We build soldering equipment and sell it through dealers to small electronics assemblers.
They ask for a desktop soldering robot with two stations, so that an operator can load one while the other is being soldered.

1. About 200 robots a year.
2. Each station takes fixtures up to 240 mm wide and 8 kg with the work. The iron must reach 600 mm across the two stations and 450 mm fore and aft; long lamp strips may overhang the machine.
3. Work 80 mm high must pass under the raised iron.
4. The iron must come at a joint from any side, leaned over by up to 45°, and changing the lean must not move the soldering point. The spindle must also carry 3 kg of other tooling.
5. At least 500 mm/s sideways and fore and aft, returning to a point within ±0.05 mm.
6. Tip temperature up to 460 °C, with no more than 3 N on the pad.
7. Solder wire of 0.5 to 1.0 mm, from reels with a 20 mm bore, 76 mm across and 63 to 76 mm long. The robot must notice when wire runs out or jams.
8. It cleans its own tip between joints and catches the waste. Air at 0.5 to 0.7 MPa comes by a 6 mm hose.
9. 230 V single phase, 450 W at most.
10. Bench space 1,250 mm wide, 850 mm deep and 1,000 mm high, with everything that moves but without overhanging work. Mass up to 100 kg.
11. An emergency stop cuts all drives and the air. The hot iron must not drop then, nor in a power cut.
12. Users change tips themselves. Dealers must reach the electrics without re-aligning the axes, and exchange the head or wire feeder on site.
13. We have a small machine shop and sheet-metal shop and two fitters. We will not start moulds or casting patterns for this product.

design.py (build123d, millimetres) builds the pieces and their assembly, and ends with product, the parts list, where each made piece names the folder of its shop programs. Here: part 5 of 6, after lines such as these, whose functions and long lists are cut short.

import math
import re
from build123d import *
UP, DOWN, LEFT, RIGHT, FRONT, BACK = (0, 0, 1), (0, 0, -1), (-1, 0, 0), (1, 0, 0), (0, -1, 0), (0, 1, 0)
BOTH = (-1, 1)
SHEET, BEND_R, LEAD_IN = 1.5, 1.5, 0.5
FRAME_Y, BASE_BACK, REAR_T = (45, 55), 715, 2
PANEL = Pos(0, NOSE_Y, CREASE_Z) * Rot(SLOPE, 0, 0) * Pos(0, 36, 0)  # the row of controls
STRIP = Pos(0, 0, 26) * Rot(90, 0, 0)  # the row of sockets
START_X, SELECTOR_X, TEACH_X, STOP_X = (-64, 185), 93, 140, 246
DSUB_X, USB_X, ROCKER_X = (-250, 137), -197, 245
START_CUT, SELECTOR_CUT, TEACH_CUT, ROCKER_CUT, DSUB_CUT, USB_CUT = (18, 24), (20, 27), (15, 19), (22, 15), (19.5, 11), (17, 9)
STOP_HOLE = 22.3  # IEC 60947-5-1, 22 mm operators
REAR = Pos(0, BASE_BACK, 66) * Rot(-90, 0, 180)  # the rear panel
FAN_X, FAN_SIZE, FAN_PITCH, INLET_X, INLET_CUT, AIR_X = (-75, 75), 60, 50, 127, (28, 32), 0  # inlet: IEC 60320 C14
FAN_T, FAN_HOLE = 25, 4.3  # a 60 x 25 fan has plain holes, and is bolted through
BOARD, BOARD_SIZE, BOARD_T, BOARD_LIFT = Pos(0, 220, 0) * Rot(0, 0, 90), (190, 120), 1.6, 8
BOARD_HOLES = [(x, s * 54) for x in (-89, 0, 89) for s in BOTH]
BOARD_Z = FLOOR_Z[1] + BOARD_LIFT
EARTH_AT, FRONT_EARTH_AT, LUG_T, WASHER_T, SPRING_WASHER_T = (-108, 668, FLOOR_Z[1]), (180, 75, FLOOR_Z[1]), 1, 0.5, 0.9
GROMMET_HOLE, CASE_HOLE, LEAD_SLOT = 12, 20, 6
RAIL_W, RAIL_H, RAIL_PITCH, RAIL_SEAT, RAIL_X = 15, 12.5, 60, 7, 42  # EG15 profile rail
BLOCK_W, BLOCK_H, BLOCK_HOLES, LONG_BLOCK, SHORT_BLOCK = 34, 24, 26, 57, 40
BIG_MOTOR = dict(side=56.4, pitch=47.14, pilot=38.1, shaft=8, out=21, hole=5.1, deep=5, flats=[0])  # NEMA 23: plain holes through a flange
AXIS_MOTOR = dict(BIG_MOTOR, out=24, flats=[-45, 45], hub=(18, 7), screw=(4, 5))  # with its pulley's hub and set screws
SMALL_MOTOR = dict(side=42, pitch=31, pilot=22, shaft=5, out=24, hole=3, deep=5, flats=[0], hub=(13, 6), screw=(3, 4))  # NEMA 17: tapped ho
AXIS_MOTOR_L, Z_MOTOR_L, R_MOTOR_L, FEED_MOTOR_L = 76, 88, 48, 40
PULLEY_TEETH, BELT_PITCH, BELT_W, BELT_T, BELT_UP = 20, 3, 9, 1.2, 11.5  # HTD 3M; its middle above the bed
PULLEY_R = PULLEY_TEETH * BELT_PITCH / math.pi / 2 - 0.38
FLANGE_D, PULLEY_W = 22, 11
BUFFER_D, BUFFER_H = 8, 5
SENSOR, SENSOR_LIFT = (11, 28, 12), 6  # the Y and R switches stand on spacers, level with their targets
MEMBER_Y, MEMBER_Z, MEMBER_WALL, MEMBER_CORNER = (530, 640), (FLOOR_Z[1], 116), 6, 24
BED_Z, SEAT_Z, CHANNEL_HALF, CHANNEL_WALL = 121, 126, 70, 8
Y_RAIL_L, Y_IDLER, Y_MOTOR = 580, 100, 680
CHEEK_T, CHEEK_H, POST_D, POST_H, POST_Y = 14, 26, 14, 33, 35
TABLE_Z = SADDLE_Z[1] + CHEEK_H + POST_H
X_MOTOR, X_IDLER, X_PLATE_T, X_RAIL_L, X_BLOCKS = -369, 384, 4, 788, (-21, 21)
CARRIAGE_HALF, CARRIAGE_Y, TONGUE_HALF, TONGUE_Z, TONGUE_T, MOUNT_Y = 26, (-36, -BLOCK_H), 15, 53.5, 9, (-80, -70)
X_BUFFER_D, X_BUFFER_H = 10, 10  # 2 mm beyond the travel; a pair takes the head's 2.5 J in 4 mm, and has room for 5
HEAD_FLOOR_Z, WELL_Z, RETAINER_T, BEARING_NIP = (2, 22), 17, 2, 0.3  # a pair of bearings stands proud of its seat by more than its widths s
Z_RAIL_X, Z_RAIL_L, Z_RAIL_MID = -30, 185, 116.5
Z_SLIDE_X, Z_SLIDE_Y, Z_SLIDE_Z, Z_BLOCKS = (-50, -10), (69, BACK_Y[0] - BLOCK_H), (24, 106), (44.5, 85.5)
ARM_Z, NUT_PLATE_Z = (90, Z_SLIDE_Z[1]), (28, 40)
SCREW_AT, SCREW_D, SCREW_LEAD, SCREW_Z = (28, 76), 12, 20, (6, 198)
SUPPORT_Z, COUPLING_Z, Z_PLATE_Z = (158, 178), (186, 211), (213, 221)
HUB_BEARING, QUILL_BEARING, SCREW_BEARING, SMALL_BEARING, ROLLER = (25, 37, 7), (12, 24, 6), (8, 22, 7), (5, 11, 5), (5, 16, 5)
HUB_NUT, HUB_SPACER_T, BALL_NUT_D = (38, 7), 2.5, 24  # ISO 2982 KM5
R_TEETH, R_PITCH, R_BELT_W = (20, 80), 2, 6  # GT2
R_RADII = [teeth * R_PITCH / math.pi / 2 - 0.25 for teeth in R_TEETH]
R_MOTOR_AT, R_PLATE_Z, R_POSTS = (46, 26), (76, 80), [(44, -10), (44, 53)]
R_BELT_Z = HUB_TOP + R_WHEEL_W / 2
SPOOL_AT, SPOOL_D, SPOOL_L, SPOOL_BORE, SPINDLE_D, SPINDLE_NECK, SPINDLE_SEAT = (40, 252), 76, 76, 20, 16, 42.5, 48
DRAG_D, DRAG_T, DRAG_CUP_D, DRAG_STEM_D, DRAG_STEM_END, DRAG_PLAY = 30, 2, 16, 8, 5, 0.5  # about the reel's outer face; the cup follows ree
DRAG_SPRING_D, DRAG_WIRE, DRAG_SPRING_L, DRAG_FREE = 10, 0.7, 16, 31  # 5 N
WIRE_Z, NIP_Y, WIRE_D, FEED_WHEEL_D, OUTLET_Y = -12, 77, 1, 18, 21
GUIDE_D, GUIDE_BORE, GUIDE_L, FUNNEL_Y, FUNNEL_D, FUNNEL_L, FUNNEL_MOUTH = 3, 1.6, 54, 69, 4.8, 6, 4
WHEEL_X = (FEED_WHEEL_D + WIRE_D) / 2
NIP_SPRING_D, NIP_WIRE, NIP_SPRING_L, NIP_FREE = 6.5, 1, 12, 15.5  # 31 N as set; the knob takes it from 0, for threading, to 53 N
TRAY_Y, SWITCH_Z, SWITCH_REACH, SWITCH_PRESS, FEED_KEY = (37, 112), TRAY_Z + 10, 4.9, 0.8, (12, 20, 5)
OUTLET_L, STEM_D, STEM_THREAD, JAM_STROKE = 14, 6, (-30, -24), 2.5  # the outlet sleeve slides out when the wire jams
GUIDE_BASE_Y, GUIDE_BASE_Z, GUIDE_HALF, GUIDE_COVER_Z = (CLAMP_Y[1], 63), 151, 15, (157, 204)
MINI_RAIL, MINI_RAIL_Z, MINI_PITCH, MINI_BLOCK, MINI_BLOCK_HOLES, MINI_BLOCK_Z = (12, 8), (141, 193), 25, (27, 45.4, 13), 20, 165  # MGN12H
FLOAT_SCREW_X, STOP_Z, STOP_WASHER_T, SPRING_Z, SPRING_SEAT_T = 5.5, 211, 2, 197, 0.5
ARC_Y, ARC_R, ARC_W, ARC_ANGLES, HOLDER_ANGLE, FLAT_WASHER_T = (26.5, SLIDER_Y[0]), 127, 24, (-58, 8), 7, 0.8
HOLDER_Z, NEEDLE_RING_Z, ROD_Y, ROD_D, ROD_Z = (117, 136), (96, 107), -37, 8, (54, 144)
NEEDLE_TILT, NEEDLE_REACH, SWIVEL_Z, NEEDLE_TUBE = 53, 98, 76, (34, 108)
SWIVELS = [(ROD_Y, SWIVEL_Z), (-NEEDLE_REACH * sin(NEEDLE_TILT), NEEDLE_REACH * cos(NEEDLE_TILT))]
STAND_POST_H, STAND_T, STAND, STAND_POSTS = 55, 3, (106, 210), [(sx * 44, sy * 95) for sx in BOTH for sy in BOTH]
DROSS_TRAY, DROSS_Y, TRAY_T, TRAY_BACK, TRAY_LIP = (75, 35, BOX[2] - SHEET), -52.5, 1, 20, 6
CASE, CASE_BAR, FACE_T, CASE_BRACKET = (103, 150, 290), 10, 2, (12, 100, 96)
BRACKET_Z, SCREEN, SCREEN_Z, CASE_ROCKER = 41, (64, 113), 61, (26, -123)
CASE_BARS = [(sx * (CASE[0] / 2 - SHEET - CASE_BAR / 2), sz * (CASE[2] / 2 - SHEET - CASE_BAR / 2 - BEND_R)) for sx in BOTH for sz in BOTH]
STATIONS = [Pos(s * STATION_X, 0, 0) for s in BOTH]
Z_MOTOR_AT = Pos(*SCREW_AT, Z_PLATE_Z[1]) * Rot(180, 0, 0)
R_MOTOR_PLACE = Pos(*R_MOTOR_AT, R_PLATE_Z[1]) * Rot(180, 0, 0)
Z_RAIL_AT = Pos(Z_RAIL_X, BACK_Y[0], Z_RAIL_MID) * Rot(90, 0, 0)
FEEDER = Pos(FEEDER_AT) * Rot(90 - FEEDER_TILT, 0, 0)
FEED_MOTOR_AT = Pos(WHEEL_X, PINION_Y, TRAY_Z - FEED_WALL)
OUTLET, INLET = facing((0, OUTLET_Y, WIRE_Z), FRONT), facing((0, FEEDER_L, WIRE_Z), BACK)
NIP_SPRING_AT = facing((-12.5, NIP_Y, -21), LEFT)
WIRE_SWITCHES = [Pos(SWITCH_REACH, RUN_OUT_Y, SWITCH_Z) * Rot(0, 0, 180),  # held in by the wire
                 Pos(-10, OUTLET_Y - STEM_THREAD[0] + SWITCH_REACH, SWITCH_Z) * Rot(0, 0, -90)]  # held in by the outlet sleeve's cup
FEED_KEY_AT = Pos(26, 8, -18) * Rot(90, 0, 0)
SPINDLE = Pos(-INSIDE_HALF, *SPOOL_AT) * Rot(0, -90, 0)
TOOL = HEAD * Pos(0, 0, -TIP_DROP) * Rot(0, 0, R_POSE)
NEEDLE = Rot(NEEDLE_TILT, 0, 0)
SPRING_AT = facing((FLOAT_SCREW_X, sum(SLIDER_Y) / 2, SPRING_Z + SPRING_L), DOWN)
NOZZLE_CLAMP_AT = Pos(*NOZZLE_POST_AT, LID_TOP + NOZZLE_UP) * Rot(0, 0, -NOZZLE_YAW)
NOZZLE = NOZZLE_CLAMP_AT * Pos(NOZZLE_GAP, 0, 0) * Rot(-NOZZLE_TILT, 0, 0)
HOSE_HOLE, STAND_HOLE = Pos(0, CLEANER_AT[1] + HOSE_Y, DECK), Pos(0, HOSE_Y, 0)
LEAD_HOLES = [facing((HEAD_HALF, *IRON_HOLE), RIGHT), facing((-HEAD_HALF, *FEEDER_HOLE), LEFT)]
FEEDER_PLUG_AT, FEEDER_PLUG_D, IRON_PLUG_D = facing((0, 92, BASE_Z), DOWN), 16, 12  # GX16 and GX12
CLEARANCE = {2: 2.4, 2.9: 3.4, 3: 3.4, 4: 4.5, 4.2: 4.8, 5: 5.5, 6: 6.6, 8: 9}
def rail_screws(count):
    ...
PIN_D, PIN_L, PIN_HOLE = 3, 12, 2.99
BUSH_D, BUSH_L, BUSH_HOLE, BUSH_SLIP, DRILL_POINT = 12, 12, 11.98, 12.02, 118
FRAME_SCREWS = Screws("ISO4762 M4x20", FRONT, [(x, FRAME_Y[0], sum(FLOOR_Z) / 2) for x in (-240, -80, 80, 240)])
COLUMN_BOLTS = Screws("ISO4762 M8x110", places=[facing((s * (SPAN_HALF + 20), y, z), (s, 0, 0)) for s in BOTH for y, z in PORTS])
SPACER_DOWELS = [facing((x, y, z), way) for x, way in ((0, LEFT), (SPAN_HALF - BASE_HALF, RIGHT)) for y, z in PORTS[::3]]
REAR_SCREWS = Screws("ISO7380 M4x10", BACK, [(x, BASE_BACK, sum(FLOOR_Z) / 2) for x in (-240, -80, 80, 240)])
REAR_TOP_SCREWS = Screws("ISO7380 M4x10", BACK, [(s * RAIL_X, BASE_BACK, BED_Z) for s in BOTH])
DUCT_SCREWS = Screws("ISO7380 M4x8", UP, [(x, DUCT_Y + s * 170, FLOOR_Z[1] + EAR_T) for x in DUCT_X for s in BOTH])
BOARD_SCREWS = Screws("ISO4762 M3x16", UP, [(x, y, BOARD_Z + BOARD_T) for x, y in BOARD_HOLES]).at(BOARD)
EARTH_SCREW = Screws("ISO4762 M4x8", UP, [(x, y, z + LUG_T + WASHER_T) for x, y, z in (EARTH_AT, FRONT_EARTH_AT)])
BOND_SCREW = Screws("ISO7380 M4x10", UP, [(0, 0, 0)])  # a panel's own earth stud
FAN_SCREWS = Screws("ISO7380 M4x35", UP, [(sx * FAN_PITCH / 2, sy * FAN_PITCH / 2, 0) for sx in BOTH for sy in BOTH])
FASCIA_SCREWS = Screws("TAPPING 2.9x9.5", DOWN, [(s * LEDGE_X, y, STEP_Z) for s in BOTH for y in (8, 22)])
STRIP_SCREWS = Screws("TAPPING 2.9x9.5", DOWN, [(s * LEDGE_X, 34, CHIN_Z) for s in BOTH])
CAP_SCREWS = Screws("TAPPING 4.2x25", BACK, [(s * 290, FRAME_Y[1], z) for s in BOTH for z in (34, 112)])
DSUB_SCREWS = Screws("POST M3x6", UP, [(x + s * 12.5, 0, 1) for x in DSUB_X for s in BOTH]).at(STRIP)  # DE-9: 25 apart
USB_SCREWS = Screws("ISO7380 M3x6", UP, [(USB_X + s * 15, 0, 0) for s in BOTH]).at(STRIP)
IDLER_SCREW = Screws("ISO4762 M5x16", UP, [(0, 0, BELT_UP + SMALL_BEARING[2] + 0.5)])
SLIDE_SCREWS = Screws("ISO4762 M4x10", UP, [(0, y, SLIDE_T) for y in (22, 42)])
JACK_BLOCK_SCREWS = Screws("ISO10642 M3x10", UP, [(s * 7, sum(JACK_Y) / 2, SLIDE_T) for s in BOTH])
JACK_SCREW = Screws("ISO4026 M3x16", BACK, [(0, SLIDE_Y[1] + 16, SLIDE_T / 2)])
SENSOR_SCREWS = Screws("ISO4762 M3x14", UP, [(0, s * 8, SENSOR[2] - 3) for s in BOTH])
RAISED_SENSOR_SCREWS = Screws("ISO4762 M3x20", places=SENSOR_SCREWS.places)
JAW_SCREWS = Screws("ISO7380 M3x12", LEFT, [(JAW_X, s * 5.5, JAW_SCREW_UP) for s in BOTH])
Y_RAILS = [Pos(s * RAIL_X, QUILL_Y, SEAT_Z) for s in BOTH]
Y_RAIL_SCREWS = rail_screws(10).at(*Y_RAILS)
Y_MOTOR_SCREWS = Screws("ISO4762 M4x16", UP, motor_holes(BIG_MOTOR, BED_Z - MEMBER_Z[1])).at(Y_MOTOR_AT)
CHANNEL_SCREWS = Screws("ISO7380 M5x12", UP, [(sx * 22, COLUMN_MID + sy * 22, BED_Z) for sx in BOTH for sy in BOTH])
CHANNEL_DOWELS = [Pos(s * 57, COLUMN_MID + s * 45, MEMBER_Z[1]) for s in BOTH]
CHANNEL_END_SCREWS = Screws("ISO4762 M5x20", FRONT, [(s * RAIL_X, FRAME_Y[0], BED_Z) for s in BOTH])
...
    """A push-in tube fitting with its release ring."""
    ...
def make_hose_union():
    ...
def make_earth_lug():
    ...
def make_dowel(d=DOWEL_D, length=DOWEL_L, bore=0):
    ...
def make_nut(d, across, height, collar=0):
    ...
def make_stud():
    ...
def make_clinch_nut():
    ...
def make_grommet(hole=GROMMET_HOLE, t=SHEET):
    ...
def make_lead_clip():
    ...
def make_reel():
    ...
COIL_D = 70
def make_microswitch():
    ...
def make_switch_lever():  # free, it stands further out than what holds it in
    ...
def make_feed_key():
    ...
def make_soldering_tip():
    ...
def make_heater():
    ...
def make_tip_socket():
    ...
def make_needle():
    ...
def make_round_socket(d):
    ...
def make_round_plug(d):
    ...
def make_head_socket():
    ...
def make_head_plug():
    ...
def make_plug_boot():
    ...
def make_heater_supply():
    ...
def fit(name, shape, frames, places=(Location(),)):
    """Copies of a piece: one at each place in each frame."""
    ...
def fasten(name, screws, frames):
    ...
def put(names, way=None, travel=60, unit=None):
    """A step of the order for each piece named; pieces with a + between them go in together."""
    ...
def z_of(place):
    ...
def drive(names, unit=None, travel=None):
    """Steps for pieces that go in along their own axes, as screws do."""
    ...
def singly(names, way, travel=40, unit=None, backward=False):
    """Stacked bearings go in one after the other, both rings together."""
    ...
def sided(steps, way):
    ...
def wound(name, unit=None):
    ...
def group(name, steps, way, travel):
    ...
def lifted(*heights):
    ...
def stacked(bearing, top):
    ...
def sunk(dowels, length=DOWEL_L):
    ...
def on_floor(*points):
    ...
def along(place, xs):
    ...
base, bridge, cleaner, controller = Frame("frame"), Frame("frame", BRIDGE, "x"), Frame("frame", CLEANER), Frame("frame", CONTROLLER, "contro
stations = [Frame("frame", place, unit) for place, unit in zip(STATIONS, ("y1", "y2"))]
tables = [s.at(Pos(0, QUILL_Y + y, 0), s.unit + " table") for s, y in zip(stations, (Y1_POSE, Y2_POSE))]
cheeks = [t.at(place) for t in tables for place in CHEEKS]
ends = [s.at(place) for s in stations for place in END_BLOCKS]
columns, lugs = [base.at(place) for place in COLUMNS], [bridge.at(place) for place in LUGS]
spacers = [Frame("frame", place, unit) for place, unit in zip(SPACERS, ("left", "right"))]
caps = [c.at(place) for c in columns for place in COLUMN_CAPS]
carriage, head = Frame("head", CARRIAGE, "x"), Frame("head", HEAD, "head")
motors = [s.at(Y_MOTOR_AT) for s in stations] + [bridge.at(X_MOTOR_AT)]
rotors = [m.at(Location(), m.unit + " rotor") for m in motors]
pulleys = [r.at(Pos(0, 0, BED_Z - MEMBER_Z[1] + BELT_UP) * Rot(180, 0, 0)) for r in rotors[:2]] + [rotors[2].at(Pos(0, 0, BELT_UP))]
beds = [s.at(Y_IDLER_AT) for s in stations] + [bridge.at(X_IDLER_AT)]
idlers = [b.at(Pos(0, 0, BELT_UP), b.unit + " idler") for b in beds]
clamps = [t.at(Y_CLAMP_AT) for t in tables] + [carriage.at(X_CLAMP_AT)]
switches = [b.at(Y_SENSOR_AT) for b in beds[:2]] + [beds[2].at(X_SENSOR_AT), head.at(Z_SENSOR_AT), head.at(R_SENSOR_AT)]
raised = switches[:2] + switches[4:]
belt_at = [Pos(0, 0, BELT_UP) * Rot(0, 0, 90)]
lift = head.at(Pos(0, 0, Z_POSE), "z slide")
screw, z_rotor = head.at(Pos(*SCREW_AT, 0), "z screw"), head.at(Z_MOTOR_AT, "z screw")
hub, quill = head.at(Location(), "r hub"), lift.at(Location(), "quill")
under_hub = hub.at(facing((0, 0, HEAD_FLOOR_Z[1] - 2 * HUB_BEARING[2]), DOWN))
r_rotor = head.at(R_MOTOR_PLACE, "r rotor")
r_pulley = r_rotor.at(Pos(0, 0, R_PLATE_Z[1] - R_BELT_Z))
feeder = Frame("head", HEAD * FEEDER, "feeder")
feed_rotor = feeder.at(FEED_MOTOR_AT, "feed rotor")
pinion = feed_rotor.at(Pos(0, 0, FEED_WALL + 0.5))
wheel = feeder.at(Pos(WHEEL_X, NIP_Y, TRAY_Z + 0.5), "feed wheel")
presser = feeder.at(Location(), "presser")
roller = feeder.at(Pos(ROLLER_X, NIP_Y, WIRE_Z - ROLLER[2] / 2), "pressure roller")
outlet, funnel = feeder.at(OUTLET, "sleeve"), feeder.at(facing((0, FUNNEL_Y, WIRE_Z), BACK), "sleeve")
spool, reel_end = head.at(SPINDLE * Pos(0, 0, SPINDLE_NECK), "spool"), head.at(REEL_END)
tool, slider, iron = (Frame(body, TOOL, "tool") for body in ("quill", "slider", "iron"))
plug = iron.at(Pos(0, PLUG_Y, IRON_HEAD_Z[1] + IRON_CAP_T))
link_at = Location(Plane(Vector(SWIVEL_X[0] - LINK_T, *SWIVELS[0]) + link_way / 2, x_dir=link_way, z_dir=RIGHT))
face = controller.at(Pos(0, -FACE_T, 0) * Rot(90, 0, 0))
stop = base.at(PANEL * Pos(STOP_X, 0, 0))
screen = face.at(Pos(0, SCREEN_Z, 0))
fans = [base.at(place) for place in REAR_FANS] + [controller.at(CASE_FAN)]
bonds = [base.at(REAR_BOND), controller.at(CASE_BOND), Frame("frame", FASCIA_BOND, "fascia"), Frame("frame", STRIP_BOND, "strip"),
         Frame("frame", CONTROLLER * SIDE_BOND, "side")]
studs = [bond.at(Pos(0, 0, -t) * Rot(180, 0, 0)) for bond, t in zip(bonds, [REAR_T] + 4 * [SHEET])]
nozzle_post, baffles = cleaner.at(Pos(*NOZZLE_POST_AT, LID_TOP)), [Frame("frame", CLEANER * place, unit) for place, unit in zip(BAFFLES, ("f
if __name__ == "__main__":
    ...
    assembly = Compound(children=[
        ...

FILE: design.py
        *fasten("Duct screw", DUCT_SCREWS, base),  # Duct screw
        *fit("Earth washer", make_toothed_washer(4), base, EARTH_SCREW.under(LUG_T + WASHER_T)),  # Earth washer
        *fit("Earth lug", make_earth_lug(), base, EARTH_SCREW.under(LUG_T)),  # Earth lug
        *fasten("Earth screw", EARTH_SCREW, base),  # Earth screw
        *fasten("Bond screw", BOND_SCREW, bonds),  # Bond screw
        *fit("Bond washer", make_toothed_washer(4), studs),  # Bond washer
        *fit("Bond lug", make_earth_lug(), studs, lifted(WASHER_T)),  # Bond lug
        *fit("Bond nut", make_nut(4, 7, 3.2), studs, lifted(LUG_T + WASHER_T)),  # Bond nut
        *fit("Grommet", make_grommet(), [base.at(HOSE_HOLE)] + [head.at(place) for place in LEAD_HOLES]),  # Grommet
        *fit("Board spacer", make_ring(6, 3.2, BOARD_LIFT), base.at(BOARD), on_floor(*BOARD_HOLES)),  # Board spacer
        *fit("Controller board", make_controller_board(), base.at(BOARD), lifted(BOARD_Z)),  # Controller board
        *fasten("Board screw", BOARD_SCREWS, base),  # Board screw
        *fit("Front frame", make_front_frame(), base),  # Front frame
        *fasten("Frame screw", FRAME_SCREWS, base),  # Frame screw
        *fit("Fascia gasket", make_fascia_gasket(), base),  # Fascia gasket
        *fit("Fascia", make_fascia(), base),  # Fascia
        *fit("Left end cap", make_left_end_cap(), base),  # Left end cap
        *fit("Right end cap", make_right_end_cap(), base),  # Right end cap
        *fasten("Fascia screw", FASCIA_SCREWS, base),  # Fascia screw
        *fasten("End cap screw", CAP_SCREWS, base),  # End cap screw
        *fit("Start button", make_snap_in((22, 28, 6), START_CUT, 24), base, along(PANEL, START_X)),  # Start button
        *fit("Start button cap", make_key((16, 21, 3), 6), base, along(PANEL, START_X)),  # Start button cap
        *fit("Selector", make_snap_in((24, 31, 3), SELECTOR_CUT, 24), base, along(PANEL, [SELECTOR_X])),  # Selector
        *fit("Selector keys", make_selector_keys(), base, along(PANEL, [SELECTOR_X])),  # Selector keys
        *fit("Teach switch", make_snap_in((19, 23, 2.5), TEACH_CUT, 20), base, along(PANEL, [TEACH_X])),  # Teach switch
        *fit("Teach switch cap", make_key((13, 14, 2.5), 2.5), base, along(PANEL, [TEACH_X])),  # Teach switch cap
        *fit("Stop disc", make_ring(49, STOP_HOLE, 1), stop),  # Stop disc
        *fit("Stop collar", make_stop_collar(), stop),  # Stop collar
        *fit("Stop mushroom", make_stop_mushroom(), stop),  # Stop mushroom
        *fit("Stop contacts", make_stop_contacts(), stop),  # Stop contacts
        *fit("Socket strip", make_socket_strip(), base),  # Socket strip
        *fasten("Strip screw", STRIP_SCREWS, base),  # Strip screw
        *fit("D-sub shell", make_dsub_shell(), base, along(STRIP, DSUB_X)),  # D-sub shell
        *fit("D-sub insert", make_dsub_insert(), base, along(STRIP, DSUB_X)),  # D-sub insert
        *fasten("D-sub screw", DSUB_SCREWS, base),  # D-sub screw
        *fit("D-sub nut", make_nut(3, 5.5, 2.4), base, DSUB_SCREWS.behind(1 + SHEET)),  # D-sub nut
        *fit("USB socket", make_usb_socket(), base, along(STRIP, [USB_X])),  # USB socket
        *fasten("USB screw", USB_SCREWS, base),  # USB screw
        *fit("Mains switch", make_snap_in((26, 19, 2), ROCKER_CUT, 18), base, along(STRIP, [ROCKER_X])),  # Mains switch
        *fit("Mains switch rocker", make_rocker(), base, along(STRIP, [ROCKER_X])),  # Mains switch rocker
        *fit("Rear panel", make_rear_panel(), base),  # Rear panel
        *fasten("Rear screw", REAR_SCREWS, base),  # Rear screw
        *fasten("Rear top screw", REAR_TOP_SCREWS, stations),  # Rear top screw
        *fit("Fan", make_fan(), fans, lifted(-REAR_T)),  # Fan
        *fasten("Fan screw", FAN_SCREWS, fans),  # Fan screw
        *fit("Fan nut", make_nut(4, 7, 3.2, 1.8), fans, FAN_SCREWS.behind(REAR_T + FAN_T)),  # Fan nut
        *fit("Mains inlet", make_snap_in((32, 36, 2), INLET_CUT, 40, REAR_T), base, along(REAR, [INLET_X])),  # Mains inlet
        *fit("Air inlet", make_fitting(18, 8, 14, 16, 6), base, along(REAR, [AIR_X])),  # Air inlet
        *fit("Air inlet nut", make_ring(20, 14, 4), base, along(REAR * Pos(0, 0, -REAR_T - 4), [AIR_X])),  # Air inlet nut
        *fit("Deck", make_deck(), base),  # Deck
        *fit("Left shell", make_left_shell(), base),  # Left shell
        *fit("Right shell", make_right_shell(), base),  # Right shell
        *fit("Deck washer", make_toothed_washer(4), base, DECK_SCREWS.under(WASHER_T)),  # Deck washer
        *fasten("Deck screw", DECK_SCREWS, base),  # Deck screw
        *fit("Shell washer", make_toothed_washer(4), base, SHELL_SCREWS.places),  # Shell washer
        *fasten("Shell screw", SHELL_SCREWS.on_toothed(), base),  # Shell screw
        *fit("Y channel", make_y_channel(), stations),  # Y channel
        *fit("Channel dowel", make_dowel(), base, sunk([station * place for station in STATIONS for place in CHANNEL_DOWELS])),  # Channel dowel
        *fit("Channel washer", make_toothed_washer(5), stations, CHANNEL_SCREWS.places),  # Channel washer
        *fasten("Channel screw", CHANNEL_SCREWS.on_toothed(), stations),  # Channel screw
        *fasten("Channel end screw", CHANNEL_END_SCREWS, stations),  # Channel end screw
        *fit("Y rail", make_rail(Y_RAIL_L, rail_screws(10)), stations, Y_RAILS),  # Y rail
        *fasten("Y rail screw", Y_RAIL_SCREWS, stations),  # Y rail screw
        *fit("Y block", make_guide_block((BLOCK_W, LONG_BLOCK, BLOCK_H), block_holes(LONG_BLOCK), 4), tables, along(Pos(0, 0, SEAT_Z), (-RAIL_X, RAIL_X))),  # Y block
        *fit("Axis motor", make_motor(BIG_MOTOR, AXIS_MOTOR_L), motors),  # Axis motor

        *fit("Axis motor shaft", make_motor_shaft(AXIS_MOTOR), rotors),  # Axis motor shaft
        *fasten("Y motor screw", Y_MOTOR_SCREWS, stations),  # Y motor screw
        *fit("Y motor nut", make_nut(4, 7, 3.2, 1.8), stations, Y_MOTOR_SCREWS.behind(BED_Z - MEMBER_Z[1] + BIG_MOTOR["deep"])),  # Y motor nut
        *fit("Belt pulley", make_motor_pulley(AXIS_MOTOR, BELT_PITCH, PULLEY_R, FLANGE_D), pulleys),  # Belt pulley
        *fasten("Pulley screw", pulley_screws(AXIS_MOTOR), pulleys),  # Pulley screw
        *fit("Idler slide", make_idler_slide(), beds),  # Idler slide
        *fasten("Slide screw", SLIDE_SCREWS, beds),  # Slide screw
        *fit("Jack block", make_jack_block(), beds),  # Jack block
        *fasten("Jack block screw", JACK_BLOCK_SCREWS, beds),  # Jack block screw
        *fasten("Jack screw", JACK_SCREW, beds),  # Jack screw
        *fit("Idler", make_idler(), idlers),  # Idler
        *fit("Idler outer ring", make_outer_ring(SMALL_BEARING), idlers, stacked(SMALL_BEARING, SMALL_BEARING[2])),  # Idler outer ring
        *fit("Idler inner ring", make_inner_ring(SMALL_BEARING), beds, stacked(SMALL_BEARING, BELT_UP + SMALL_BEARING[2])),  # Idler inner ring
        *fit("Shim", make_ring(6.8, 5, 0.5), [b.at(IDLER_SCREW.places[0]) for b in beds] + [feeder.at(WHEEL_SCREW.places[0])], lifted(-0.5)),  # Shim
        *fit("Wheel shim", make_ring(6.8, 5, 0.5), feeder, [Pos(WHEEL_X, NIP_Y, WHEEL_BEARING_Z - 0.5)]),  # Wheel shim
        *fasten("Idler screw", IDLER_SCREW, beds),  # Idler screw
        *fit("Y belt", make_belt((PULLEY_R, PULLEY_R), Y_MOTOR - Y_IDLER, BELT_W, BELT_T), beds[:2], belt_at),  # Y belt
        *fit("X belt", make_belt((PULLEY_R, PULLEY_R), X_IDLER - X_MOTOR, BELT_W, BELT_T), beds[2], belt_at),  # X belt
        *fit("Y belt post", make_y_belt_post(), clamps[:2]),  # Y belt post
        *fit("X belt post", make_x_belt_post(), clamps[2]),  # X belt post
        *fit("Belt jaw", make_belt_jaw(), clamps),  # Belt jaw
        *fasten("Jaw screw", JAW_SCREWS, clamps),  # Jaw screw
        *fasten("Y belt post screw", Y_POST_SCREWS, tables),  # Y belt post screw
        *fit("Home switch", make_home_switch(), switches),  # Home switch
        *fasten("Home switch screw", SENSOR_SCREWS, switches[2:4]),  # Home switch screw
        *fit("Switch spacer", make_ring(6, 3.2, SENSOR_LIFT), raised, [Pos(0, p.position.Y, -SENSOR_LIFT) for p in SENSOR_SCREWS.places]),  # Switch spacer
        *fasten("Raised switch screw", RAISED_SENSOR_SCREWS, raised),  # Raised switch screw
        *fit("Buffer", make_stud_rubber(BUFFER_D, BUFFER_H, 3, BUFFER_H), head, Z_BUFFERS),  # Buffer
        *fit("Y buffer", make_stud_rubber(X_BUFFER_D, X_BUFFER_H, 3, BUFFER_H), ends, END_BUFFERS),  # Y buffer
        *fit("X buffer", make_stud_rubber(X_BUFFER_D, X_BUFFER_H, 3, BUFFER_H), bridge, X_BUFFERS),  # X buffer
        *fit("Saddle", make_saddle(), tables),  # Saddle
        *fasten("Saddle screw", SADDLE_SCREWS, tables),  # Saddle screw
        *fit("Cheek", make_cheek(), cheeks),  # Cheek
        *fasten("Cheek screw", CHEEK_SCREWS, cheeks),  # Cheek screw
        *fit("End block", make_end_block(), ends),  # End block
        *fasten("End block screw", END_SCREWS, ends),  # End block screw
        *fit("Y cover", make_y_cover(), stations),  # Y cover
        *fasten("Y cover screw", COVER_SCREWS, ends),  # Y cover screw
        *fit("Table post", make_table_post(), cheeks, [Pos(0, s * POST_Y, CHEEK_H) for s in BOTH]),  # Table post
        *fit("Fixture plate", make_fixture_plate(), tables, lifted(TABLE_Z)),  # Fixture plate
        *fasten("Table screw", TABLE_SCREWS, cheeks),  # Table screw
        *fit("Stand post", make_stand_post(), cleaner, [Pos(x, y, -STAND_T - STAND_POST_H) for x, y in STAND_POSTS]),  # Stand post
        *fasten("Stand foot screw", STAND_FOOT_SCREWS, cleaner),  # Stand foot screw
        *fit("Stand plate", make_stand_plate(), cleaner),  # Stand plate
        *fasten("Stand screw", STAND_SCREWS, cleaner),  # Stand screw
        *fit("Stand grommet", make_grommet(t=STAND_T), cleaner, [STAND_HOLE]),  # Stand grommet
        *fit("Cleaner box", make_cleaner_box(), cleaner),  # Cleaner box
        *fasten("Box screw", BOX_SCREWS, cleaner),  # Box screw
        *fit("Box stud", make_stud(), cleaner, [BOX_STUD]),  # Box stud
        *fit("Box stud nut", make_nut(STUD_D, 8, 15), cleaner.at(BOX_STUD), lifted(SHEET + STAND_T)),  # Box stud nut
        *fit("Cleaner baffle", make_cleaner_baffle(), baffles),  # Cleaner baffle
        *fit("Box nut", make_clinch_nut(), cleaner, BOX_LID_SCREWS.behind(2 * SHEET)),  # Box nut
        *fit("Baffle nut", make_clinch_nut(), baffles, BAFFLE_SCREWS.behind(2 * SHEET)),  # Baffle nut
        *fit("Lid nut", make_clinch_nut(), cleaner, NOZZLE_FOOT_SCREWS.behind(5 + SHEET)),  # Lid nut
        *fasten("Baffle screw", BAFFLE_SCREWS, baffles),  # Baffle screw
        *fit("Dross tray", make_dross_tray(), cleaner, [Pos(0, DROSS_Y, SHEET)]),  # Dross tray
        *fit("Cleaner lid", make_cleaner_lid(), cleaner),  # Cleaner lid
        *fasten("Cleaner lid screw", BOX_LID_SCREWS, cleaner),  # Cleaner lid screw
        *fit("Nozzle foot", make_nozzle_foot(), cleaner),  # Nozzle foot
        *fasten("Nozzle foot screw", NOZZLE_FOOT_SCREWS, cleaner),  # Nozzle foot screw
        *fit("Nozzle post", make_nozzle_post(), nozzle_post),  # Nozzle post
        *fasten("Nozzle post screw", NOZZLE_POST_SCREW, cleaner),  # Nozzle post screw
        *fit("Nozzle clamp", make_nozzle_clamp(), cleaner, [NOZZLE_CLAMP_AT * Rot(0, 90, 0)]),  # Nozzle clamp
        *fit("Air nozzle", make_air_nozzle(), cleaner, [NOZZLE]),  # Air nozzle
        *fit("Hose union", make_hose_union(), cleaner, [NOZZLE * Pos(0, 0, NOZZLE_SPAN[1])]),  # Hose union
        *fasten("Nozzle screw", NOZZLE_SCREWS, cleaner),  # Nozzle screw
        *fit("Spacer", make_spacer(), spacers),  # Spacer
        *fit("Spacer dowel", make_dowel(BUSH_D, BUSH_L, CLEARANCE[8]), spacers, sunk(SPACER_DOWELS, BUSH_L)),  # Spacer dowel
        *fit("Left column", make_left_column(), columns[0]),  # Left column
        *fit("Right column", make_right_column(), columns[1]),  # Right column
        *fit("Column washer", make_toothed_washer(8), base, COLUMN_BOLTS.places),  # Column washer
        *fasten("Column bolt", COLUMN_BOLTS.on_toothed(), base),  # Column bolt
        *fit("Column cap", make_column_cap(), caps),  # Column cap
        *fasten("Column cap screw", COLUMN_CAP_SCREWS, caps),  # Column cap screw
        *fit("Beam", make_beam(), bridge),  # Beam
        *fasten("Beam bolt", BEAM_BOLTS, bridge),  # Beam bolt
        *fit("Beam dowel", make_dowel(), bridge, sunk(BEAM_DOWELS)),  # Beam dowel
        *fit("X rail", make_rail(X_RAIL_L, rail_screws(13)), bridge, X_RAILS),  # X rail
        *fasten("X rail screw", X_RAIL_SCREWS, bridge),  # X rail screw
        *fit("X block", make_guide_block((BLOCK_W, SHORT_BLOCK, BLOCK_H), block_holes(SHORT_BLOCK), 4), carriage, [Pos(x, 0, 0) * rail for rail in X_RAILS for x in X_BLOCKS]),  # X block
        *fit("X motor plate", make_x_motor_plate(), bridge),  # X motor plate
        *fit("X motor washer", make_ring(7.6, 4.1, SPRING_WASHER_T), bridge, X_MOTOR_SCREWS.under(SPRING_WASHER_T)),  # X motor washer
        *fasten("X motor screw", X_MOTOR_SCREWS, bridge),  # X motor screw
        *fasten("X plate screw", X_PLATE_SCREWS, bridge),  # X plate screw
        *fit("X motor cap", make_x_motor_cap(), bridge),  # X motor cap
        *fasten("X motor cap screw", MOTOR_CAP_SCREWS, bridge),  # X motor cap screw
        *fit("Cover lug", make_cover_lug(), lugs),  # Cover lug
        *fasten("Lug screw", LUG_SCREWS, lugs),  # Lug screw
        *fit("Beam cover", make_beam_cover(), bridge),  # Beam cover
        *fasten("Beam cover screw", SHIELD_SCREWS, lugs),  # Beam cover screw
        *fit("Cable chain", make_cable_chain(), bridge),  # Cable chain
        *fasten("Chain screw", CHAIN_SCREWS, bridge),  # Chain screw
        *fit("X carriage", make_x_carriage(), carriage),  # X carriage
        *fasten("Carriage screw", CARRIAGE_SCREWS, carriage),  # Carriage screw
        *fasten("X belt post screw", X_POST_SCREWS, carriage),  # X belt post screw
        *fit("Tongue", make_tongue(), carriage, lifted(-TONGUE_Z, TONGUE_Z)),  # Tongue
        *fit("Head mount", make_head_mount(), carriage),  # Head mount
        *fasten("Tongue screw", TONGUE_SCREWS, carriage),  # Tongue screw
        *fit("Mount dowel", make_dowel(), carriage, sunk(MOUNT_DOWELS)),  # Mount dowel
        *fit("Head back", make_head_back(), head),  # Head back
        *fasten("Head screw", HEAD_SCREWS, head),  # Head screw
        *fit("Head floor", make_head_floor(), head),  # Head floor
        *fasten("Head floor screw", FLOOR_SCREWS, head),  # Head floor screw
        *fit("Floor dowel", make_dowel(), head, sunk(FLOOR_DOWELS)),  # Floor dowel
        *fit("Cross bar", make_cross_bar(), head),  # Cross bar
        *fasten("Cross bar screw", BAR_SCREWS, head),  # Cross bar screw
        *fit("Z rail", make_rail(Z_RAIL_L, rail_screws(3)), head, [Z_RAIL_AT]),  # Z rail
        *fasten("Z rail screw", Z_RAIL_SCREWS, head),  # Z rail screw
        *fit("Z block", make_guide_block((BLOCK_W, SHORT_BLOCK, BLOCK_H), block_holes(SHORT_BLOCK), 4), lift, [Pos(0, 0, z - Z_RAIL_MID) * Z_RAIL_AT for z in Z_BLOCKS]),  # Z block
        *fit("Z slide", make_z_slide(), lift),  # Z slide
        *fasten("Z slide screw", Z_SLIDE_SCREWS, lift),  # Z slide screw
        *fit("Quill arm", make_quill_arm(), lift),  # Quill arm
        *fasten("Arm screw", ARM_SCREWS, lift),  # Arm screw
        *fit("Arm dowel", make_dowel(), lift, sunk(ARM_DOWELS)),  # Arm dowel
        *fit("Nut plate", make_nut_plate(), lift),  # Nut plate
        *fasten("Nut plate screw", NUT_PLATE_SCREWS, lift),  # Nut plate screw
        *fit("Nut plate dowel", make_dowel(), lift, sunk(NUT_PLATE_DOWELS)),  # Nut plate dowel
        *fit("Ball nut", make_ball_nut(), lift),  # Ball nut
        *fasten("Ball nut screw", BALL_NUT_SCREWS, lift),  # Ball nut screw
        *fit("Ball screw", make_ball_screw(), screw),  # Ball screw
        *fit("Screw support", make_screw_support(), head),  # Screw support
        *fasten("Support screw", SUPPORT_SCREWS, head),  # Support screw
        *fit("Support dowel", make_dowel(), head, sunk(SUPPORT_DOWELS)),  # Support dowel
        *fit("Screw outer ring", make_outer_ring(SCREW_BEARING), head.at(Pos(*SCREW_AT, 0)), stacked(SCREW_BEARING, SUPPORT_Z[1])),  # Screw outer ring
        *fit("Screw inner ring", make_inner_ring(SCREW_BEARING), screw, stacked(SCREW_BEARING, SUPPORT_Z[1])),  # Screw inner ring
        *fit("Screw retainer", make_screw_retainer(), head, [Pos(*SCREW_AT, SUPPORT_Z[1])]),  # Screw retainer
        *fasten("Screw retainer screw", SCREW_RETAINER_SCREWS, head),  # Screw retainer screw
        *fit("Screw lock nut", make_lock_nut(SCREW_BEARING, 15), screw, lifted(SUPPORT_Z[1])),  # Screw lock nut
        *fit("Coupling", make_coupling(), screw),  # Coupling
        *fit("Z motor plate", make_z_motor_plate(), head),  # Z motor plate
        *fasten("Z plate screw", Z_PLATE_SCREWS, head),  # Z plate screw
        *fit("Z plate dowel", make_dowel(), head, sunk(Z_PLATE_DOWELS)),  # Z plate dowel
        *fit("Z motor", make_motor(BIG_MOTOR, Z_MOTOR_L), head, [Z_MOTOR_AT]),  # Z motor
        *fit("Z motor shaft", make_motor_shaft(BIG_MOTOR), z_rotor),  # Z motor shaft
        *fit("Z motor washer", make_ring(7.6, 4.1, SPRING_WASHER_T), head, Z_MOTOR_SCREWS.under(SPRING_WASHER_T)),  # Z motor washer
        *fasten("Z motor screw", Z_MOTOR_SCREWS, head),  # Z motor screw
        *fit("Hub outer ring", make_outer_ring(HUB_BEARING), head, stacked(HUB_BEARING, HEAD_FLOOR_Z[1])),  # Hub outer ring
        *fit("Hub inner ring", make_inner_ring(HUB_BEARING), hub, stacked(HUB_BEARING, HEAD_FLOOR_Z[1])),  # Hub inner ring
        *fit("Hub retainer", make_hub_retainer(), head, lifted(HEAD_FLOOR_Z[1])),  # Hub retainer
        *fasten("Hub retainer screw", HUB_RETAINER_SCREWS, head),  # Hub retainer screw
        *fit("R hub", make_r_hub(), hub),  # R hub
        *fasten("Home dog", HOME_DOG, hub),  # Home dog
        *fit("Hub spacer", make_hub_spacer(), under_hub),  # Hub spacer
        *fit("Hub lock nut", make_hub_nut(), under_hub, lifted(HUB_SPACER_T)),  # Hub lock nut
        *fit("R wheel", make_r_wheel(), hub, lifted(R_BELT_Z)),  # R wheel
        *fit("Spline nut", make_spline_nut(), hub),  # Spline nut
        *fasten("Spline screw", SPLINE_SCREWS, hub),  # Spline screw
        *fit("R motor post", make_r_motor_post(), head, [Pos(x, y, HEAD_FLOOR_Z[1]) for x, y in R_POSTS]),  # R motor post
        *fit("R motor plate", make_r_motor_plate(), head),  # R motor plate
        *fasten("R post screw", R_POST_SCREWS, head),  # R post screw
        *fit("R motor", make_motor(SMALL_MOTOR, R_MOTOR_L), head, [R_MOTOR_PLACE]),  # R motor
        *fit("R motor shaft", make_motor_shaft(SMALL_MOTOR), r_rotor),  # R motor shaft
        *fasten("R motor screw", R_MOTOR_SCREWS, head),  # R motor screw
        *fit("R pulley", make_motor_pulley(SMALL_MOTOR, R_PITCH, R_RADII[0], 16), r_pulley),  # R pulley
        *fasten("R pulley screw", pulley_screws(SMALL_MOTOR), r_pulley),  # R pulley screw
        *fit("R belt", make_belt(R_RADII[::-1], math.hypot(*R_MOTOR_AT), R_BELT_W, 0.7), head, [Pos(0, 0, R_BELT_Z) * Rot(0, 0, math.degrees(math.atan2(*R_MOTOR_AT[::-1])))]),  # R belt
        *fit("Quill", make_quill(), quill),  # Quill
        *fit("Quill housing", make_quill_housing(), lift),  # Quill housing
        *fit("Quill outer ring", make_outer_ring(QUILL_BEARING), lift, stacked(QUILL_BEARING, ARM_Z[1])),  # Quill outer ring
        *fit("Quill inner ring", make_inner_ring(QUILL_BEARING), quill, stacked(QUILL_BEARING, ARM_Z[1])),  # Quill inner ring
        *fit("Quill retainer", make_quill_retainer(), lift, lifted(ARM_Z[1])),  # Quill retainer
        *fasten("Quill retainer screw", QUILL_RETAINER_SCREWS, lift),  # Quill retainer screw
        *fit("Quill lock nut", make_lock_nut(QUILL_BEARING, 19), quill, lifted(ARM_Z[1])),  # Quill lock nut
        *fit("Chain shelf", make_chain_shelf(), head),  # Chain shelf
        *fasten("Shelf screw", SHELF_SCREWS, head),  # Shelf screw
        *fasten("Chain end screw", CHAIN_END_SCREWS, head),  # Chain end screw
        *fit("Head socket", make_head_socket(), head),  # Head socket
        *fit("Head plug", make_head_plug(), head),  # Head plug
        *fasten("Head socket screw", HEAD_SOCKET_SCREWS, head),  # Head socket screw
        *fit("Head rear cover", make_head_rear_cover(), head),  # Head rear cover
        *fasten("Rear cover screw", HUMP_SCREWS, head),  # Rear cover screw
        *fit("Head cover", make_head_cover(), head),  # Head cover
        *fit("Head top", make_head_top(), head),  # Head top
        *fasten("Head cover screw", HEAD_COVER_SCREWS, head),  # Head cover screw
        *fit("Lead clip", make_lead_clip(), head, CLIPS),  # Lead clip
        *fasten("Clip screw", CLIP_SCREWS, head),  # Clip screw
        *fit("Spool arm", make_spool_arm(), head),  # Spool arm
        *fasten("Spool arm screw", SPOOL_ARM_SCREWS, head),  # Spool arm screw
        *fit("Spool spindle", make_spool_spindle(), head, [SPINDLE]),  # Spool spindle
        *fit("Reel", make_reel(), spool),  # Reel
        *fit("Solder coil", make_ring(COIL_D, 34, SPOOL_L - 6), spool, lifted(3)),  # Solder coil
        *fit("Drag washer", make_drag_washer(), reel_end),  # Drag washer
        *fit("Drag cup", make_drag_cup(), reel_end),  # Drag cup
        *fit("Drag spring", make_drag_spring(), reel_end, lifted(DRAG_STEM_END - DRAG_SPRING_L)),  # Drag spring
        *fasten("Spool knob", SPOOL_KNOB, head),  # Spool knob
        *fit("Feeder bracket", make_feeder_bracket(), head),  # Feeder bracket
        *fasten("Feeder foot screw", FOOT_SCREWS, head),  # Feeder foot screw
        *fit("Feeder base", make_feeder_base(), feeder),  # Feeder base
        *fasten("Feeder screw", FEEDER_SCREWS, feeder),  # Feeder screw
        *fit("Feeder socket", make_round_socket(FEEDER_PLUG_D), feeder, [FEEDER_PLUG_AT]),  # Feeder socket
        *fit("Feeder socket nut", make_nut(FEEDER_PLUG_D, 19, 3), feeder, [FEEDER_PLUG_AT * Pos(0, 0, -SHEET) * Rot(180, 0, 0)]),  # Feeder socket nut
        *fit("Feeder plug", make_round_plug(FEEDER_PLUG_D), feeder, [FEEDER_PLUG_AT]),  # Feeder plug
        *fit("Feeder body", make_feeder_body(), feeder),  # Feeder body
        *fasten("Feeder base screw", FEEDER_BASE_SCREWS, feeder),  # Feeder base screw
        *fit("Feed motor", make_motor(SMALL_MOTOR, FEED_MOTOR_L), feeder, [FEED_MOTOR_AT]),  # Feed motor
        *fit("Feed motor shaft", make_motor_shaft(SMALL_MOTOR), feed_rotor),  # Feed motor shaft
        *fasten("Feed motor screw", FEED_MOTOR_SCREWS, feeder),  # Feed motor screw
        *fit("Feed pinion", make_feed_pinion(), pinion),  # Feed pinion
        *fasten("Pinion screw", PINION_SCREW, pinion),  # Pinion screw
        *fit("Feed wheel", make_feed_wheel(), wheel),  # Feed wheel
        *fit("Wheel outer ring", make_outer_ring(SMALL_BEARING), wheel, stacked(SMALL_BEARING, 13)),  # Wheel outer ring
        *fit("Wheel inner ring", make_inner_ring(SMALL_BEARING), wheel.at(Location(), "head"), stacked(SMALL_BEARING, 13)),  # Wheel inner ring
        *fasten("Wheel screw", WHEEL_SCREW, feeder),  # Wheel screw
        *fit("Pressure block", make_pressure_block(), presser),  # Pressure block
        *fit("Roller outer ring", make_outer_ring(ROLLER), roller),  # Roller outer ring
        *fit("Roller inner ring", make_inner_ring(ROLLER), roller.at(Location(), "presser")),  # Roller inner ring
        *fasten("Roller screw", ROLLER_SCREW, presser),  # Roller screw
        *fasten("Pressure block screw", PRESSER_SCREWS, feeder),  # Pressure block screw
        *fit("Nip spring", make_nip_spring(), presser, [NIP_SPRING_AT]),  # Nip spring
        *fit("Spring pad", make_spring_pad(), feeder.at(NIP_SPRING_AT), lifted(NIP_SPRING_L)),  # Spring pad
        *fasten("Pressure knob", PRESSURE_KNOB, feeder),  # Pressure knob
        *fit("Inlet guide", make_inlet_guide(), feeder, [INLET]),  # Inlet guide

        *fit("Guide funnel", make_guide_funnel(), funnel),  # Guide funnel
        *fit("Wire guide", make_wire_guide(), funnel, lifted(-FUNNEL_L / 2 - GUIDE_L)),  # Wire guide
        *fit("Outlet sleeve", make_outlet_sleeve(), outlet),  # Outlet sleeve
        *fit("Sleeve cup", make_sleeve_cup(), outlet),  # Sleeve cup
        *fit("Sleeve spring", make_sleeve_spring(), outlet, lifted(STEM_THREAD[1])),  # Sleeve spring
        *fit("Tube fitting", make_fitting(13, 17, 5, 4, 4), outlet, lifted(OUTLET_L)),  # Tube fitting
        *fit("Wire pin", make_dowel(PIN_D, PIN_L), feeder, sunk(WIRE_PINS, PIN_L)),  # Wire pin
        *fit("Wire switch", make_microswitch(), feeder, WIRE_SWITCHES),  # Wire switch
        *fit("Wire switch lever", make_switch_lever(), feeder, WIRE_SWITCHES),  # Wire switch lever
        *fasten("Wire switch screw", SWITCH_SCREWS, feeder),  # Wire switch screw
        *fit("Feed key", make_feed_key(), feeder, [FEED_KEY_AT]),  # Feed key
        *fit("Feed key cap", make_key((9, 10, 4), FEED_KEY[2]), feeder, [FEED_KEY_AT]),  # Feed key cap
        *fasten("Feed key screw", FEED_KEY_SCREWS, feeder),  # Feed key screw
        *fit("Feeder lid", make_feeder_lid(), feeder),  # Feeder lid
        *fasten("Feeder lid screw", FEEDER_LID_SCREWS, feeder),  # Feeder lid screw
        *fit("Quill clamp", make_quill_clamp(), tool),  # Quill clamp
        *fasten("Pinch screw", PINCH_SCREWS, tool),  # Pinch screw
        *fit("Guide base", make_guide_base(), tool),  # Guide base
        *fasten("Guide base screw", GUIDE_BASE_SCREWS, tool),  # Guide base screw
        *fit("Guide cover", make_guide_cover(), tool, [Pos(x, 0, 0) for x in (-GUIDE_HALF - SHEET, GUIDE_HALF)]),  # Guide cover
        *fasten("Guide cover screw", GUIDE_COVER_SCREWS, tool),  # Guide cover screw
        *fit("Float rail", make_rail(MINI_RAIL_Z[1] - MINI_RAIL_Z[0], MINI_RAIL_SCREWS.seen_from(MINI_RAIL_AT), MINI_RAIL), tool, [MINI_RAIL_AT]),  # Float rail
        *fasten("Float rail screw", MINI_RAIL_SCREWS, tool),  # Float rail screw
        *fit("Stop washer", make_ring(8, 4.3, STOP_WASHER_T), tool, STOP_SCREW.under(STOP_WASHER_T)),  # Stop washer
        *fasten("Stop screw", STOP_SCREW, slider),  # Stop screw
        *fit("Float block", make_guide_block(MINI_BLOCK, MINI_HOLES, 3, 3.5, MINI_RAIL), slider, [Pos(0, GUIDE_BASE_Y[0], MINI_BLOCK_Z) * Rot(90, 0, 0)]),  # Float block
        *fit("Iron slider", make_iron_slider(), slider),  # Iron slider
        *fasten("Slider screw", SLIDER_SCREWS, slider),  # Slider screw
        *fit("Float spring", make_float_spring(), slider, [SPRING_AT]),  # Float spring
        *fit("Spring washer", make_ring(7, 3.2, SPRING_SEAT_T), slider, FLOAT_SCREW.under(SPRING_SEAT_T)),  # Spring washer
        *fasten("Float screw", FLOAT_SCREW, slider),  # Float screw
        *fit("Tilt arc", make_tilt_arc(), slider),  # Tilt arc
        *fasten("Arc screw", ARC_SCREWS, slider),  # Arc screw
        *fit("Arc dowel", make_dowel(PIN_D, PIN_L), slider, sunk(ARC_DOWELS, PIN_L)),  # Arc dowel
        *fit("Iron holder", make_iron_holder(), iron),  # Iron holder
        *fit("Holder washer", make_ring(9, 4.3, FLAT_WASHER_T), iron, HOLDER_SCREWS.under(FLAT_WASHER_T)),  # Holder washer
        *fasten("Holder screw", HOLDER_SCREWS, iron),  # Holder screw
        *fasten("Holder pinch screw", HOLDER_PINCH, iron),  # Holder pinch screw
        *fit("Iron body", make_iron_body(), iron),  # Iron body
        *fit("Iron barrel", make_iron_barrel(), iron),  # Iron barrel
        *fasten("Barrel screw", BARREL_SCREW, iron),  # Barrel screw
        *fit("Soldering tip", make_soldering_tip(), iron),  # Soldering tip
        *fit("Heater", make_heater(), iron),  # Heater
        *fasten("Tip screw", TIP_SCREW, iron),  # Tip screw
        *fit("Tip socket", make_tip_socket(), iron),  # Tip socket
        *fasten("Heater screw", HEATER_SCREW, iron),  # Heater screw
        *fit("Iron head", make_iron_head(), iron),  # Iron head
        *fit("Iron cap", make_iron_cap(), iron),  # Iron cap
        *fasten("Iron cap screw", IRON_CAP_SCREWS, iron),  # Iron cap screw
        *fit("Iron socket", make_round_socket(IRON_PLUG_D), plug),  # Iron socket
        *fit("Iron plug", make_round_plug(IRON_PLUG_D), plug),  # Iron plug
        *fit("Plug boot", make_plug_boot(), plug),  # Plug boot
        *fit("Needle ring", make_needle_ring(), iron),  # Needle ring
        *fasten("Ring knob", RING_KNOB, iron),  # Ring knob
        *fit("Needle rod", make_needle_rod(), iron, [Pos(0, ROD_Y, ROD_Z[0])]),  # Needle rod
        *fasten("Rod knob", ROD_KNOB, iron),  # Rod knob
        *fit("Swivel", make_swivel(), iron, [Pos(0, *SWIVELS[0]) * Rot(0, 90, 0), NEEDLE * Pos(0, 0, NEEDLE_REACH) * Rot(0, 90, 0)]),  # Swivel
        *fit("Needle link", make_needle_link(), iron, [link_at]),  # Needle link
        *fasten("Link screw", LINK_SCREWS, iron),  # Link screw
        *fasten("Swivel knob", SWIVEL_KNOBS, iron),  # Swivel knob
        *fit("Needle holder", make_needle_holder(), iron, [NEEDLE]),  # Needle holder
        *fit("Needle", make_needle(), iron, [NEEDLE]),  # Needle
        *fit("Needle fitting", make_fitting(9, 14, 5, 4, 4), iron, [NEEDLE * Pos(0, 0, NEEDLE_TUBE[1])]),  # Needle fitting
        *fit("Case bracket", make_case_bracket(), controller),  # Case bracket
        *fasten("Case bracket screw", BRACKET_SCREWS, controller),  # Case bracket screw
        *fit("Controller case", make_controller_case(), controller),  # Controller case
        *fasten("Case screw", CASE_SCREWS, controller),  # Case screw
        *fit("Heater supply", make_heater_supply(), controller, [HEATER_SUPPLY_AT]),  # Heater supply
        *fit("Heater supply washer", make_toothed_washer(4), controller, HEATER_SUPPLY_SCREWS.under(WASHER_T)),  # Heater supply washer
        *fasten("Heater supply screw", HEATER_SUPPLY_SCREWS, controller),  # Heater supply screw
        *fit("Case grommet", make_grommet(CASE_HOLE), controller, [CASE_GROMMET]),  # Case grommet
        *fit("Case bar", make_case_bar(), controller, [Pos(x, 0, z) for x, z in CASE_BARS]),  # Case bar
        *fit("Controller side", make_controller_side(), controller),  # Controller side
        *fit("Case bar washer", make_toothed_washer(3), controller, CASE_BAR_SCREWS.places),  # Case bar washer
        *fasten("Case bar screw", CASE_BAR_SCREWS.on_toothed(), controller),  # Case bar screw
        *fasten("Case side screw", CASE_SIDE_SCREWS, controller),  # Case side screw
        *fit("Controller face", make_controller_face(), controller),  # Controller face
        *fit("Controller back", make_controller_back(), controller),  # Controller back
        *fit("Face washer", make_toothed_washer(3), controller, FACE_SCREWS.places),  # Face washer
        *fasten("Face screw", FACE_SCREWS.on_toothed(), controller),  # Face screw
        *fit("Heater switch", make_snap_in((26, 19, 2), ROCKER_CUT, 18, FACE_T), face, [Pos(*CASE_ROCKER, 0)]),  # Heater switch
        *fit("Heater switch rocker", make_rocker(), face, [Pos(*CASE_ROCKER, 0)]),  # Heater switch rocker
        *fit("Touch screen", make_snap_in((*SCREEN, 1.5), (SCREEN[0] - 4, SCREEN[1] - 4), 30, FACE_T), screen),  # Touch screen
        *fit("Touch screen glass", make_key((SCREEN[0] - 6, SCREEN[1] - 7, 0.6), 1.5), screen),  # Touch screen glass
    ])

    def belt_drive(axis, unit):
        """The belt is clamped between post and jaw on the bench, and goes on the bed together with its pulley and idler."""
        bed = next(b for b in beds if b.unit == unit).place
        way, outward = z_of(bed), z_of(bed * Rot(0, 90, 0))
        return (put("Idler slide", way, 40, unit) + drive("Slide screw", unit)
                + group(unit + " jack", put("Jack block", unit=unit) + drive("Jack screw", unit), way, 40) + drive("Jack block screw", unit)
                + group(unit + " belt", put("Idler", unit=unit) + singly("Idler inner ring + Idler outer ring", way, 20, unit) + put("Belt pulley", way, 40, unit) + wound(axis + " belt", unit)
                        + put(axis + " belt post", outward, 30, unit) + put("Belt jaw", way, 30, unit) + drive("Jaw screw", unit), way, 60)
                + drive("Pulley screw", unit) + put("Shim", way, 30, unit) + drive("Idler screw", unit)
                + drive("Switch spacer, Home switch", unit, 40) + drive("Home switch screw, Raised switch screw", unit))

    def y_axis(unit):
        return group(unit + " axis", put("Y channel", unit=unit) + put("Axis motor + Axis motor shaft", DOWN, 40, unit) + drive("Y motor screw", unit) + drive("Y motor nut", unit, 10) + belt_drive("Y", unit)
                     + put("Y rail", UP, 40, unit) + drive("Y rail screw", unit) + put("Y block", BACK, 620, unit), UP, 150)

    def y_saddle(unit):
        return group(unit + " saddle", put("Saddle", unit=unit) + put("Cheek", UP, 40, unit) + drive("Cheek screw", unit), UP, 60) + drive("Saddle screw, Y belt post screw", unit)

    def column_steps(unit, way):
        """A spacer and its column go on over their dowels."""
        return (group(unit + " spacer", put("Spacer", unit=unit) + drive("Spacer dowel", unit, 15), way, 80)
                + group(unit + " column", put(unit.title() + " column") + sided(drive("X buffer", travel=30), against(way)), way, 60)
                + sided(drive("Column washer", travel=20) + drive("Column bolt"), way))

    normal, across, behind = z_of(FEEDER), z_of(TOOL * Rot(0, 90, 0)), z_of(TOOL * Rot(-90, 0, 0))
    up_wire = z_of(FEEDER * Rot(-90, 0, 0))

    def against(way):
        return tuple(-v + 0 for v in way)

    base_steps = (
        put("Floor plate") + put("Foot", DOWN, 30) + put("Cross member", UP, 110) + drive("Member washer", travel=12) + drive("Member screw") + drive("Channel dowel", travel=20)
        + put("Motor supply, Logic supply, Driver, Stop relay, Terminal block, Air valve, Duct, Earth washer, Earth lug, Board spacer, Controller board", UP, 120)
        + drive("Unit screw, Duct screw, Earth screw, Board screw") + put("Front frame", FRONT) + drive("Frame screw")
        + y_axis("y1") + y_axis("y2") + put("Channel washer", UP) + drive("Channel screw, Channel end screw") + put("Fascia gasket", FRONT)
        + group("fascia", put("Fascia") + drive("Bond screw, Bond washer, Bond lug, Bond nut", "fascia", 12) + put("Left end cap", LEFT) + put("Right end cap", RIGHT) + drive("Fascia screw")
                + drive("Start button + Start button cap, Teach switch + Teach switch cap, Selector + Selector keys, Stop disc, Stop collar + Stop mushroom", travel=50)
                + put("Stop contacts", against(z_of(PANEL)), 30)
                + group("strip", put("Socket strip") + put("D-sub shell + D-sub insert", FRONT) + put("USB socket", BACK) + put("Mains switch + Mains switch rocker", FRONT)
                        + drive("D-sub screw, USB screw") + drive("D-sub nut", travel=15) + drive("Bond screw, Bond washer, Bond lug, Bond nut", "strip", 12), FRONT, 80) + drive("Strip screw"), FRONT, 80) + drive("End cap screw")
        + group("rear", put("Rear panel") + put("Fan", FRONT, unit="") + drive("Fan screw", "") + drive("Fan nut", "", 12) + put("Mains inlet, Air inlet", BACK) + put("Air inlet nut", FRONT)
                + drive("Bond screw, Bond washer, Bond lug, Bond nut", "", 15), BACK, 80)
        + drive("Rear screw, Rear top screw")
        + group("deck", put("Deck") + drive("Grommet", "", 10) + put("Stand post", UP) + drive("Stand foot screw"), UP, 60)
        + put("Left shell, Right shell, Deck washer", UP, 140) + drive("Shell washer", travel=12) + drive("Deck screw, Shell screw")
        + y_saddle("y1") + y_saddle("y2") + put("End block", UP) + drive("End block screw") + drive("Y buffer", travel=12)
        + put("Y cover", UP) + drive("Y cover screw") + put("Table post, Fixture plate", UP) + drive("Table screw")
        + put("Stand plate, Stand grommet", UP) + drive("Stand screw") + group("box", put("Cleaner box") + drive("Box nut", travel=10) + put("Box stud", UP, 110), UP, 60)
        + drive("Box screw", travel=90) + drive("Box stud nut", travel=25)
        + [step for b in baffles for step in group(b.unit, put("Cleaner baffle", unit=b.unit) + drive("Baffle nut", b.unit, 10), UP, 80)] + drive("Baffle screw")
        + group("lid", put("Cleaner lid") + drive("Lid nut", travel=10), UP, 30) + drive("Cleaner lid screw")
        + group("nozzle foot", put("Nozzle foot") + put("Nozzle post", UP) + drive("Nozzle post screw"), UP, 30) + drive("Nozzle foot screw") + put("Nozzle clamp", UP)
        + drive("Air nozzle, Hose union", travel=60) + drive("Nozzle screw") + put("Dross tray", UP, 85))
    bridge_steps = (
        column_steps("left", LEFT)
        + group("beam", put("Beam") + drive("Beam dowel", travel=20) + put("X rail", FRONT, 70) + drive("X rail screw")
                + put("X motor plate", FRONT, 70) + drive("X plate screw") + put("Axis motor + Axis motor shaft, X motor washer", BACK, 90, "x") + drive("X motor screw", travel=90)
                + belt_drive("X", "x") + put("X block", RIGHT, 440) + put("X carriage", FRONT) + drive("Carriage screw, X belt post screw"), RIGHT, 60)
        + sided(drive("Beam bolt"), LEFT) + column_steps("right", RIGHT) + sided(drive("Beam bolt"), RIGHT)
        + put("Cover lug", FRONT) + drive("Lug screw") + drive("Column cap", travel=15) + drive("Column cap screw") + put("X motor cap", BACK) + drive("X motor cap screw")
        + put("Beam cover", FRONT) + drive("Beam cover screw") + put("Tongue", FRONT)
        + group("mount", put("Head mount") + drive("Mount dowel", travel=20), FRONT, 60) + drive("Tongue screw"))
    iron_steps = (
        group("tool", put("Guide base") + put("Float rail", against(behind)) + drive("Float rail screw") + put("Float block", UP)
              + put("Iron slider", against(behind)) + drive("Slider screw") + put("Quill clamp", UP) + drive("Guide base screw")
              + put("Stop washer, Float spring, Spring washer", UP) + drive("Stop screw, Float screw") + put("Guide cover", behind) + drive("Guide cover screw")
              + put("Tilt arc", against(behind)) + drive("Arc dowel", travel=20) + drive("Arc screw")
              + group("iron", put("Iron body") + put("Iron barrel", DOWN, 40) + drive("Barrel screw") + put("Tip socket", UP) + drive("Heater screw")
                      + put("Iron head, Iron cap", UP) + drive("Iron cap screw") + put("Iron socket + Iron plug + Plug boot", UP)
                      + put("Iron holder", DOWN, 140) + drive("Holder pinch screw") + put("Needle ring", DOWN, 120) + drive("Ring knob") + put("Needle rod", DOWN, 100) + drive("Rod knob")
                      + group("needle", put("Needle link") + put("Swivel", across) + drive("Link screw") + drive("Needle holder", travel=90) + put("Needle", against(z_of(TOOL * NEEDLE)))
                              + drive("Needle fitting", travel=15), DOWN, 100) + drive("Swivel knob")
                      + put("Soldering tip + Heater", DOWN, 125) + drive("Tip screw"), against(behind), 80)
              + put("Holder washer", behind, 20) + drive("Holder screw"), DOWN, 32) + drive("Pinch screw"))
    head_steps = (
